**Miniature soft gripper, worked by air**

**Who needs it**
- We are a start-up with a small bench-top handling arm for food and seed laboratories. Users want to see it lift ripe berries and similar pieces without marking them.
- The first ten grippers must be in users' hands within eight weeks. After that we need about 30 a year, for trials and fairs.

**What it must do**
- Hold dry objects 10 to 18 mm across and up to 3 g, with a safety factor of two.
- Close in 0.5 s, and open by itself when the air is vented.
- Last 5,000 grips.

**What it fits**
- The arm ends in a male Luer lock to ISO 80369-7 (6% cone, two-start thread of 5 mm lead). This fitting supplies the air and is the only support.
- The arm's air is clean and dry, limited to 1.5 bar. At fairs, one stroke of a 1 ml Luer-lock syringe must work the gripper too.
- It must stand 2 bar for a minute without leaking, in case someone pushes the syringe home.

**Limits**
- Open and at rest: within a circle of 45 mm, and no more than 35 mm from the gripping face to the mouth of the connector.
- Mass: 2 g at most, as the arm's wrist is light.
- Indoors, 10 to 35 °C, wiped with alcohol between users.

**Cost**
- Parts and labour: under $80 each. Tooling: under $500, as the shape may change after the first trials.

**Who makes it**
- Our workshop has a mill, a lathe, filament and resin printers, a laser cutter, ovens and a vacuum chamber. Suppliers do sheet metal, injection and rubber moulding, castings, machining, springs, and laboratory and pneumatic fittings.

# The design

**What the grip asks of each finger**

1. **Load.** Twice 3 g is 6 g, or 0.059 N. I take friction of 0.7 for rubber on a dry object. Three fingers must then each press with 0.059 / (3 × 0.7) = 0.028 N.

2. **Three fingers, 120° apart.** With two, each must press with 0.042 N, more than the 0.038 N that I expect on a 10 mm object (decision 6). A fourth finger raises the air for one grip from about 0.9 to 1.1 ml, more than the 1 ml syringe holds. All three share one air line, so they close together and can't be moved singly.

3. **Reach of 20 mm from the axis.** On an 18 mm object, even a square path, 9 mm out and 9 mm down, uses only 18 mm of finger, so the tips get past the widest place. The outer corners of the open fingers lie on a circle of 40.3 mm, inside the 45 mm allowed.

**Making a finger curl at 1.4 bar**

4. **Hollow ribs, not a smooth tube.** If a fingertip turns 90°, a continuous roof 4.4 mm above the base must lengthen by 4.4 × 1.57 = 6.9 mm, or 41% of the 16.8 mm finger. Slots let the ribs spread apart instead. Each finger has eight ribs at a pitch of 2.1 mm, with slots 0.4 mm wide at the base. The thin walls bulge into the slots and lean on their neighbours. The finger curls toward its smooth side, away from the mount, and its own elasticity opens it.

5. **A plain base, without a fabric layer.** At a slot, the 5.4 × 0.5 mm base and the channel's wall give 4.5 mm² of rubber. The useful thrust of 0.52 N puts 0.12 MPa on it. At a modulus of about 2.5 MPa it stretches by 5%, so I leave out the fabric and the extra step.

6. **Torque.** A chamber's face is 4.0 × 3.0 = 12 mm², and its middle lies 1.8 mm above the base. I estimate that 31% of the thrust bends the finger, as the chamber's own sides and roof tie the rest. That gives 0.31 × 0.14 N/mm² × 12 × 1.8 = 0.94 N mm, or 0.056 N at the tip of a straight finger 16.8 mm long. Curling uses up part of it, most on the smallest object. There I expect 0.038 N, still to be tested, against the 0.028 N needed.

7. **Walls.**
   - Facing a slot: 0.5 mm, thinning to about 0.45 mm beside the chamber's roof.
   - Sides of the ribs, and the root and tip ends of the finger: 0.7 mm, as no neighbour backs them.
   - Floor under a chamber: 0.8 mm (0.7 mm along the channel), with a 0.3 mm radius where the walls hinge on every stroke.
   - I expect the ribs to balloon at about 2.8 bar, which leaves room above the 2 bar test.

**One airtight body, made 30 times a year**

8. **Silicone, 55 Shore A.** It stays elastic from 10 to 35 °C and takes a wipe with alcohol. A softer grade would balloon at a lower pressure and so grip less within its safe range. Common flexible filaments are much stiffer, and walls this thin would hardly bulge at 1.5 bar.

9. **Cast in one piece round a lost core.** Two mouldings glued at the base would be simpler to cast. They would have about 125 mm of seam round the outline, peeled at every grip. A core that dissolves in water leaves no such seam.

10. **Printed tooling.** A steel mould costs thousands, against an aim of $500, and would fix a shape that may change. I print the cavity in resin, post-cure and seal it so that it doesn't hold back the silicone's cure, and use it again. Each body takes one printed core.

11. **What casting asks of the shape.** The cavity opens at the flat gripping face, under a plain lid. The slot faces have 0.5° of draft. The 0.8 mm channel runs out through each fingertip, so the core is held at the inlet and at three tips, and can be flushed from end to end. Flow doesn't set this bore: 0.9 ml in 0.5 s through three channels is only 1.2 m/s of free air.

**Hanging 1 g of rubber from a Luer lock**

12. **A bought dispensing needle is the mount and the air inlet.** A brass Luer fitting 7.8 mm across, 12 mm long and bored to 4 mm would weigh 3.6 g, over the whole allowance. A blunt 18 gauge needle with a polypropylene hub has the right cone and thread, and costs little. The half-inch length makes the gripper 31.8 mm high; a one-inch needle would make it 44.5 mm. An unmarked hub would take a syringe larger than 1 ml without a warning, and that could bring the ribs to the 2.8 bar at which I expect them to balloon. So our laser cuts MAX 1 ml into the hub's barrel, in letters 1.5 mm high and 0.1 mm deep. That leaves about 0.65 mm of its wall, and alcohol can't wipe the letters off.

13. **The joint to the body.** The 1.27 mm tube enters a boss 2.7 mm across and stops on a shoulder 2.0 mm above the gripping face. A seat of 1.2 mm bore and 0.3 mm length centres it and keeps adhesive out of its bore. Above that, a cone opens to 1.9 mm and is filled with silicone adhesive. The bond is 1.9 mm long, or 7.7 mm². Air at 2 bar pushes on the tube's 1.27 mm² of section with 0.2 N/mm² × 1.27 mm² = 0.25 N. With the object and body the bond carries about 0.3 N, or 0.04 MPa.

14. **The centre stays thin.** Only the 0.5 mm base, the three ducts and the boss are there. The 2 mm radius between fingers ends 2.7 mm out, measured along the finger, before the first ribs at 3.2 mm.

**How each piece is made or bought**

- Body, 1: silicone, cast under vacuum in the printed cavity round a soluble core.
- Tip plugs, 3: drops of the same compound, 0.8 mm across and 0.7 mm long, cured in place.
- Inlet sealant, 1: flowable silicone adhesive, dispensed.
- Needle, 1: bought complete, with its stainless tube, epoxy bond and hub. We mark the hub by laser.
- There are no cables or sensors. The regulator, relief valve and venting valve belong to the arm.

**Assembly and service**

1. Dissolve the core and flush every finger. Weigh the dry body and look through it for remains.
2. Plug the three tips and post-cure.
3. Mark the needle's hub by laser. Lay the body on its gripping face. Prime the tube and lower it squarely to the shoulder.
4. Fill the cone with adhesive from the bottom and let it cure.
5. Hold 2 bar for a minute under water and look for bubbles.
6. Turn the gripper onto the arm by its hub, never by the body. A worn gripper is replaced whole.

**Check against the brief**

- 3 g with a factor of two, dry, 10 to 18 mm: to be tested. I expect about 8 g at 10 mm.
- Ripe berries unmarked: to be tested on the users' softest fruit. If it marks, the working pressure must come down and the grip be worked out again.
- Closing in 0.5 s: to be tested with the arm's valve.
- Opening when vented: to be tested; the rubber's elasticity does it.
- 5,000 grips: to be tested.
- Luer lock: met by the bought hub, with its 6% cone and two-start thread of 5 mm lead.
- Supply of 1.5 bar at most: to be tested with the grip, which I work out at 1.4 bar.
- One stroke of a 1 ml syringe: to be tested. I expect 0.9 ml.
- 2 bar for a minute: to be tested on every gripper.
- 45 mm circle: met, 40.3 mm.
- 35 mm height: met, 31.8 mm.
- 2 g: met, about 1.3 g (1.0 g of silicone and 0.3 g of needle).
- 10 to 35 °C and alcohol: met by the materials, for brief wipes. Silicone, polypropylene, stainless steel and epoxy all serve from 0 to 50 °C.
- First ten in eight weeks: not shown. Printed tooling and a stock needle serve it, but the times for printing, casting, curing and trials have yet to be added up.
- $80 each and $500 of tooling: not costed. The printed cavity and the bought needle serve them. Material prices and workshop hours must be summed before release.

**Trade-offs and open points**

- Washing out the core through 0.8 mm channels has to be proved on the first casting.
- The tip plugs are the only bonds in the fingers. The stretching wall loads their edges more than the air does.
- At friction of 0.42, a 10 mm object is held only up to about 5 g, short of the factor of two. This stays open: I must ask the buyer whether dry objects can be that slippery. If so, larger chambers must raise each finger's force from 0.038 to 0.047 N, and the syringe's air must be worked out again. Slippery objects over 20 mm are not held.
- Air seeps through silicone, so a long hold needs a live supply.
- The gripper has no relief valve. A syringe larger than 1 ml could balloon the ribs, and only the small letters on the hub warn against it. I don't count that as enough: the syringe needs a relief valve in its line that opens by 2 bar, and the buyer has yet to be asked about it. The valve must add very little air space, as one stroke of 1 ml leaves only about 0.1 ml to spare. The model shows the hub without these letters.

design.py (build123d, millimetres) builds the pieces and their assembly, and ends with product, the parts list, where each made piece names the folder of its shop programs. Its other words: bodies: what moves as one, the first standing still; joins: how the copies of a body hold; flexible: thin and springy; order: each copy with the way it comes from, and how far; show: about six seconds of the product at work; stands: false if it is held, hung or bolted down; mounted: what a wall, door or bench holds; in_place: wound, tied or threaded where it sits; limbs: a latch, tab or flap that bends as part of its piece; yearly: how many are made in a year; spec: the ratings, loads, sizes and flows of such a product; drives: what moves each axis; tools: tool points with their payload.

FILE: design.py
"""Miniature soft gripper: three pneumatic silicone fingers on a Luer-lock dispensing needle.

Air from the needle swells the hollow ribs and lengthens that side of each finger. The base hardly
stretches, so the finger curls toward it, away from the needle, and springs back when vented.
"""

import functools
import math

from build123d import *


# Heights run along the needle from the gripping face; radii run along a finger from the needle.
# Platinum-cured silicone, 55 Shore A

# Fingers
FINGERS = 3
FIRST_FINGER = 90
WIDTH = 5.4
RIBS = 8
PITCH = 2.1
SLOT = 0.4
ROOT = 3.2  # the first rib's inner face
EAVE = 3.2
RIDGE = 4.9
CREST = 0.45
EDGE_R = 0.2
DRAFT = 0.5  # on the faces of the slots; the chambers follow it

# Base
BASE = 0.5
WEB_R = 2.0  # between two fingers

# Chambers and channels
WALL = 0.5  # facing a slot, over a channel; the thinnest that is moulded
END_WALL = 0.7  # at root and tip, where no neighbour backs it
SIDE_WALL = 0.7
FLOOR = 0.8  # under a chamber
FLOOR_R = 0.3  # where the walls hinge on every stroke
CHAMBER_TOP = 3.8
ROOF_SLOPE = 17  # from upright
ROOF_R = 0.15
CHANNEL_D = 0.8
CHANNEL_Z = 1.1
JUNCTION_D = 1.0  # a ball, whose lower half stays open to the channels however deep the tube is forced

# Inlet
BOSS_D = 2.7
BOSS_TOP = 4.0
BOSS_BLEND = 0.4  # into the ducts
SEAT_DEPTH = 2.0  # down to the shoulder that stops the tube
THROAT_D = 0.8  # under the tube's bore, so that the shoulder bears on its end face
SEAT_D = 1.2  # a light grip, which centres the tube and keeps the adhesive from its bore
SEAT_L = 0.3
WELL_D = 1.9  # the mouth of the cone above that grip, which leads the tube in and is filled with adhesive
SEALANT_H = 0.4  # the adhesive's fillet on top of the boss

# Dispensing needle, 18 gauge x 1/2 inch; its heights run from the hub's nose
TUBE_D = 1.27
TUBE_BORE = 0.84
TUBE_FREE = 12.7
TUBE_BONDED = 4.5
BOND_H = 2.0
HUB_L = 17.1
NOSE_D = (2.8, 3.1)
NOSE_L = 5.5
SHOULDER_L = 1.5
BARREL_D = (5.2, 5.6)
COLLAR_L = 2.5
COLLAR_FLARE = 0.7  # from the barrel out to the collar
COLLAR_R = 0.8
SHOULDER_R = 1.5
SEAM = 0.3  # the bead along each side of the barrel
SEAM_AT = 120
# Female Luer lock, ISO 80369-7: 6% cone, two-start right-hand thread
LUER_MOUTH = 4.3
LUER_TAPER = 0.06
LUER_DEPTH = 9.0
LUER_ROOT_D = 6.7
LUER_CREST_D = 7.8
LUER_LEAD = 5.0
LUER_THREAD_W = (1.1, 0.5)  # at root and crest
LUG_ARC = 100
LUG_AT = 175

# Service. A free fingertip turns 90 degrees at 0.3 bar, the tips meet at 0.85, and the ribs balloon at 2.8
WORKING_BAR = 1.4  # holds twice the payload or more on a dry object 10 to 18 across
HIGHEST_BAR = 1.5  # the relief setting of a regulated supply
PROOF_BAR = 2.0  # the most that a 1 ml syringe gives, pushed home with the fingers held straight
THRUST_SHARE = 0.31  # of a chamber's thrust bends the finger; its own sides and roof tie the rest
PAYLOAD_G = 3
# Angles of a finger's chord, from root to tip
GRIPPING = 80  # round an object about 15 across
CLOSED = 95  # the fingertips meet
SPREAD = -10  # under a light vacuum
CLOSING_S = 0.5

TILT = 17
CENTRE_HEIGHT = 12.9

RIB = PITCH - SLOT
END_RIB = RIB + END_WALL - WALL
CHAMBER = RIB - 2 * WALL
CHAMBER_W = WIDTH - 2 * SIDE_WALL
CHAMBERS_AT = [ROOT + END_WALL + CHAMBER / 2 + k * PITCH for k in range(RIBS)]
REACH = CHAMBERS_AT[-1] + CHAMBER / 2 + END_WALL
DUCT_W = CHANNEL_D + 2 * WALL
SEAT_Z = BOSS_TOP - SEAT_DEPTH
WELL_DEPTH = SEAT_DEPTH - SEAT_L
HUB_Z = SEAT_Z + TUBE_FREE
STANDING = (Align.CENTER, Align.CENTER, Align.MIN)


def rib(thickness, crest):
    """One rib across a finger that runs along X: upright flanks and a pitched roof."""
    at_eave = thickness / 2 - (EAVE - BASE) * math.tan(math.radians(DRAFT))
    with BuildPart() as part:
        with BuildSketch(Plane.XZ) as section:
            Polygon((thickness / 2, 0), (thickness / 2, BASE), (at_eave, EAVE), (crest / 2, RIDGE), (-crest / 2, RIDGE),
                    (-at_eave, EAVE), (-thickness / 2, BASE), (-thickness / 2, 0), align=None)
            fillet(section.vertices().group_by(Axis.Y)[2], thickness)
            fillet(section.vertices().group_by(Axis.Y)[-1], crest / 2)
        extrude(amount=WIDTH / 2, both=True)
        ends = part.faces().filter_by(Axis.Y).edges()
        fillet(ends.filter_by_position(Axis.Z, BASE / 4, RIDGE), crest / 3)
    return part.part


def duct():
    """The round-roofed wall of a channel, from the centre to the last chamber."""
    side = DUCT_W / 2
    with BuildPart() as part:
        with BuildSketch(Plane.YZ):
            with BuildLine():
                Polyline((-side, CHANNEL_Z), (-side, 0), (side, 0), (side, CHANNEL_Z))
                ThreePointArc((side, CHANNEL_Z), (0, CHANNEL_Z + side), (-side, CHANNEL_Z))
            make_face()
        extrude(amount=CHAMBERS_AT[-1])
    return part.part


def centre():
    """The inlet's boss, blended into the three ducts."""
    one_duct = duct()
    with BuildPart() as part:
        with PolarLocations(0, FINGERS, FIRST_FINGER):
            add(one_duct)
        Cylinder(BOSS_D / 2, BOSS_TOP, align=STANDING, rotation=(0, 0, FIRST_FINGER + 180 / FINGERS))
        boss = part.faces().filter_by(GeomType.CYLINDER).sort_by(lambda face: face.radius)[-1]
        saddles = [edge for edge in boss.edges() if BASE < edge.bounding_box().max.Z < EAVE]
        fillet(saddles, BOSS_BLEND)
        fillet(part.faces().sort_by(Axis.Z)[-1].edges(), EDGE_R)
    return part.part


@functools.cache
def skin():
    """Base, ribs, ducts and boss, before they are hollowed."""
    middle_rib, end_rib, boss_and_ducts = rib(RIB, CREST), rib(END_RIB, CREST + END_RIB - RIB), centre()
    with BuildPart() as part:
        with BuildSketch() as outline:
            with PolarLocations(CHAMBERS_AT[-1] / 2, FINGERS, FIRST_FINGER):
                Rectangle(CHAMBERS_AT[-1], WIDTH)
            fillet(outline.vertices().sort_by_distance((0, 0, 0))[:FINGERS], WEB_R)
        extrude(amount=BASE)
        add(boss_and_ducts)
        with PolarLocations(0, FINGERS, FIRST_FINGER):
            with Locations(*[(r, 0) for r in CHAMBERS_AT[1:-1]]):
                add(middle_rib)
            with Locations((ROOT + END_RIB / 2, 0), (REACH - END_RIB / 2, 0)):
                add(end_rib)
    return part.part


def chamber():
    # The room in one rib, rounded at its floor, ends and ridge
    with BuildPart() as room:
        with BuildSketch(Plane.XY.offset(FLOOR)):
            SlotOverall(CHAMBER_W, CHAMBER, rotation=90)
        extrude(amount=EAVE - FLOOR, taper=DRAFT)
        extrude(room.faces().sort_by(Axis.Z)[-1], amount=CHAMBER_TOP - EAVE, taper=ROOF_SLOPE)
        fillet(room.edges().group_by(Axis.Z)[0], FLOOR_R)
        fillet(room.edges().group_by(Axis.Z)[-1], ROOF_R)
    return room.part


def channel():
    # It runs on through the fingertip, where the core is held and washed out
    with BuildPart() as bore:
        with BuildSketch(Plane.YZ.offset(JUNCTION_D / 4)):
            with Locations((0, CHANNEL_Z)):
                Circle(CHANNEL_D / 2)
        extrude(amount=REACH)
    return bore.part


def inlet():
    # Junction, throat, the tube's seat and the well above it
    with BuildPart() as bore:
        with BuildSketch(Plane.XZ):
            with Locations((0, CHANNEL_Z)):
                Circle(JUNCTION_D / 2)
            split(bisect_by=Plane.YZ)
            Polygon((0, CHANNEL_Z), (THROAT_D / 2, CHANNEL_Z), (THROAT_D / 2, SEAT_Z), (SEAT_D / 2, SEAT_Z),
                    (SEAT_D / 2, SEAT_Z + SEAT_L), (WELL_D / 2, BOSS_TOP), (0, BOSS_TOP), align=None)
        revolve(axis=Axis.Z)
    return bore.part


@functools.cache
def air_space():
    """Inlet, channels and chambers."""
    one_chamber, one_channel, the_inlet = chamber(), channel(), inlet()
    with BuildPart() as air:
        add(the_inlet)
        with PolarLocations(0, FINGERS, FIRST_FINGER):
            add(one_channel)
            with Locations(*[(r, 0) for r in CHAMBERS_AT]):
                add(one_chamber)
    return air.part


def make_body():
    outside, air = skin(), air_space()
    with BuildPart() as body:
        add(outside)
        add(air, mode=Mode.SUBTRACT)
    return body.part


def make_tip_plug():
    # A drop of the body's own compound, which cures to it flush in the core's hole
    with BuildPart() as plug:
        with BuildSketch(Plane.YZ):
            Circle(CHANNEL_D / 2)
        extrude(amount=-END_WALL)
    return plug.part


def make_inlet_sealant():
    """Fills the well and bonds the primed tube all along it; its heights run from the boss's top."""
    tube, mouth = TUBE_D / 2, WELL_D / 2
    depth = WELL_DEPTH * (WELL_D - TUBE_D) / (WELL_D - SEAT_D)
    with BuildPart() as sealant:
        with BuildSketch(Plane.XZ):
            Polygon((tube, -depth), (mouth, 0), (tube + SEALANT_H, 0), (tube, SEALANT_H), align=None)
        revolve(axis=Axis.Z)
    return sealant.part


def make_needle_tube():
    with BuildPart() as tube:
        with BuildSketch():
            Circle(TUBE_D / 2)
            Circle(TUBE_BORE / 2, mode=Mode.SUBTRACT)
        extrude(amount=TUBE_FREE + TUBE_BONDED)
    return tube.part


def make_needle_bond():
    """The cone of epoxy on the hub's nose."""
    with BuildPart() as bond:
        with BuildSketch(Plane.XZ):
            with BuildLine():
                Polyline((NOSE_D[0] / 2, 0), (TUBE_D / 2, 0), (TUBE_D / 2, -BOND_H), (TUBE_D / 2 + EDGE_R / 2, -BOND_H))
                RadiusArc((TUBE_D / 2 + EDGE_R / 2, -BOND_H), (NOSE_D[0] / 2, 0), -2 * BOND_H)
            make_face()
        revolve(axis=Axis.Z)
    return bond.part


def luer_lug():
    """One start of the lock thread."""
    root, crest = LUER_THREAD_W
    rise = LUER_LEAD * LUG_ARC / 360
    start = HUB_L - (COLLAR_L + rise) / 2
    sunk = LUER_ROOT_D / 2 - EDGE_R / 2
    with BuildPart() as lug:
        with BuildLine() as path:
            Helix(LUER_LEAD, rise, LUER_ROOT_D / 2, center=(0, 0, start))
        with BuildSketch(Plane.XZ):
            Polygon((sunk, start - root / 2), (LUER_CREST_D / 2, start - crest / 2),
                    (LUER_CREST_D / 2, start + crest / 2), (sunk, start + root / 2), align=None)
        sweep(path=path.line, is_frenet=True)
    return lug.part


def make_needle_hub():
    barrel_from, collar_from = NOSE_L + SHOULDER_L, HUB_L - COLLAR_L
    barrel_to = collar_from - COLLAR_FLARE
    cone_end = (LUER_MOUTH - LUER_TAPER * LUER_DEPTH) / 2
    lug = luer_lug()
    with BuildPart() as hub:
        with BuildSketch(Plane.XZ) as section:
            Polygon((TUBE_D / 2, 0), (NOSE_D[0] / 2, 0), (NOSE_D[1] / 2, NOSE_L), (BARREL_D[0] / 2, barrel_from),
                    (BARREL_D[1] / 2, barrel_to), (LUER_ROOT_D / 2, collar_from), (LUER_ROOT_D / 2, HUB_L),
                    (LUER_MOUTH / 2, HUB_L), (cone_end, HUB_L - LUER_DEPTH), (TUBE_D / 2, NOSE_L), align=None)
            fillet([v for v in section.vertices() if v.X > TUBE_D and NOSE_L <= v.Y <= barrel_from], SHOULDER_R)
            fillet(section.vertices().sort_by_distance((BARREL_D[1] / 2, barrel_to, 0))[0], COLLAR_R)
            fillet(section.vertices().group_by(Axis.Y)[-1], EDGE_R)
        revolve(axis=Axis.Z)
        with BuildSketch(Plane.XZ.rotated((0, 0, SEAM_AT))):
            Polygon((LUER_MOUTH / 2, barrel_from), (BARREL_D[0] / 2 + SEAM / 2, barrel_from + SEAM),
                    (BARREL_D[1] / 2 + SEAM / 2, collar_from), (LUER_MOUTH / 2, collar_from), align=None)
            mirror(about=Plane.YZ)
        extrude(amount=SEAM / 2, both=True)
        with PolarLocations(0, 2, LUG_AT):
            add(lug)
    return hub.part


def spot(finger, r, across, height):
    """A place on a finger, in the body's own frame."""
    return Rot(0, 0, FIRST_FINGER + finger * 360 / FINGERS) * Pos(r, across, height)


LYING = Location((0, 0, CENTRE_HEIGHT), (90 + TILT, 0, 0))

if __name__ == "__main__":
    tip_plug = make_tip_plug()
    assembly = Compound(children=[
        LYING * make_body(),  # Body-1
        *[LYING * spot(k, REACH, 0, CHANNEL_Z) * tip_plug for k in range(FINGERS)],  # Tip plug
        LYING * Pos(0, 0, BOSS_TOP) * make_inlet_sealant(),  # Inlet sealant-1
        LYING * Pos(0, 0, SEAT_Z) * make_needle_tube(),  # Needle tube-1
        LYING * Pos(0, 0, HUB_Z) * make_needle_bond(),  # Needle bond-1
        LYING * Pos(0, 0, HUB_Z) * make_needle_hub(),  # Needle hub-1
    ])

TIP_PLUGS = [f"Tip plug-{k + 1}" for k in range(FINGERS)]
NEEDLE_PARTS = ["Needle tube-1", "Needle bond-1", "Needle hub-1"]


def placed(place):
    return list((LYING * place).position)


def limb(finger):
    """What bends of one finger: all from the first rib to the tip."""
    margin = 0.03
    side = WIDTH / 2 + margin
    corners = [spot(finger, r, across, height).position for r in (ROOT - margin, REACH + margin)
               for across in (-side, side) for height in (-margin, RIDGE + margin)]
    root = spot(finger, ROOT, 0, BASE)
    return {"name": f"finger {finger + 1}", "of": "Body-1", "with": [TIP_PLUGS[finger]],
            "box": [[pick(values) for values in zip(*corners)] for pick in (min, max)],
            "at": placed(root), "axis": list((LYING * root).y_axis.direction), "range": [SPREAD, CLOSED]}


# A finger curls evenly over its seven slots, its tip by up to 200 degrees; its joint is its chord's swing about the root
LIMBS = [limb(k) for k in range(FINGERS)]
STEM = list(LYING.z_axis.direction)
NEEDLE = "dispensing needle 18 gauge x 1/2 inch, blunt, Luer lock"
SILICONE_COLOUR = "#04b4ac plastic"  # translucent silicone, tinted through


def torque(bar):
    """N m that a finger gives when held straight: its share of pressure x a chamber's face x the lever over the base."""
    face = CHAMBER_W * (CHAMBER_TOP - FLOOR)
    lever = (CHAMBER_TOP + FLOOR) / 2 - BASE
    return round(THRUST_SHARE * bar / 10 * face * lever / 1000, 5)


def bend(angle, seconds):
    """One air line feeds all fingers, so they move as one."""
    return {"move": {each["name"]: angle for each in LIMBS}, "seconds": seconds}


product = {
    "name": "Three-finger soft pneumatic gripper",
    "yearly": 30,
    "pieces": {
        "Body": {"folder": "body", "material": "silicone", "finish": SILICONE_COLOUR,
                 "flexible": True},  # its thin walls are the actuator
        "Tip plug": {"bought": "two-part platinum-cured silicone, 55 Shore A", "material": "silicone",
                     "finish": SILICONE_COLOUR, "grams": 0.0004},
        "Inlet sealant": {"bought": "silicone adhesive, flowable, room-temperature curing", "material": "silicone",
                          "finish": SILICONE_COLOUR, "grams": 0.002},
        "Needle tube": {"bought": NEEDLE, "material": "stainless steel 304", "finish": "stainless steel", "grams": 0.1},
        "Needle bond": {"bought": NEEDLE, "material": "epoxy", "finish": "clear", "grams": 0.01},
        "Needle hub": {"bought": NEEDLE, "material": "PP", "finish": "#38dca0 plastic", "grams": 0.17},  # translucent
    },
    "bodies": {"centre": ["Body-1", *TIP_PLUGS, "Inlet sealant-1", *NEEDLE_PARTS]},
    "joins": [
        *[[plug, "Body-1", "glue"] for plug in TIP_PLUGS],
        ["Needle tube-1", "Body-1", "press"],
        ["Inlet sealant-1", "Body-1", "glue"],
        ["Inlet sealant-1", "Needle tube-1", "glue"],
    ],
    "limbs": LIMBS,
    # Supply: air alone, on the Luer lock, which is turned by the hub; no wires, boards or sensors.
    # It comes from a regulator with relief and venting valves, or by hand from a 1 ml syringe and none larger:
    # 0.9 ml gives the working pressure, and that syringe's stroke ends before the ribs can balloon.
    # The air runs through hub, tube, junction and three channels into the chambers. Venting is the stop: the fingers open.
    # Each finger is its own actuator, but all three share one pressure and can't be moved singly
    "drives": [{"joint": each["name"], "by": ["Body-1", each["name"]], "rated": torque(WORKING_BAR),
                "peak": torque(HIGHEST_BAR), "speed": CLOSED / CLOSING_S} for each in LIMBS],
    "tools": [{"on": "Body-1", "at": placed(Pos(0, 0, -REACH / 2)), "payload_kg": PAYLOAD_G / 1000}],
    "order": [
        {"put": ["Body-1"]},  # flat on its gripping face
        {"put": TIP_PLUGS, "in_place": "poured"},
        {"put": NEEDLE_PARTS, "from": STEM, "travel": 2 * RIDGE},
        {"put": ["Inlet sealant-1"], "in_place": "poured"},
    ],
    "show": [bend(SPREAD, 0.6), bend(GRIPPING, 1.2), bend(GRIPPING, 0.8), bend(0, 0.8), bend(CLOSED, 1.4), bend(0, 1.2)],
    "stands": False,
    "mounted": ["Needle hub-1"],
    "spec": {
        "grams": 1.3,
        "loads": [{"in": "Body-1", "bar": PROOF_BAR}],
        "flows": [{"of": "air", "bar": WORKING_BAR, "in": placed(Pos(0, 0, HUB_Z + HUB_L - COLLAR_L)),
                   "out": placed(spot(k, CHAMBERS_AT[-1], 0, EAVE)), "bore": CHANNEL_D / 2} for k in range(FINGERS)],
    },
}
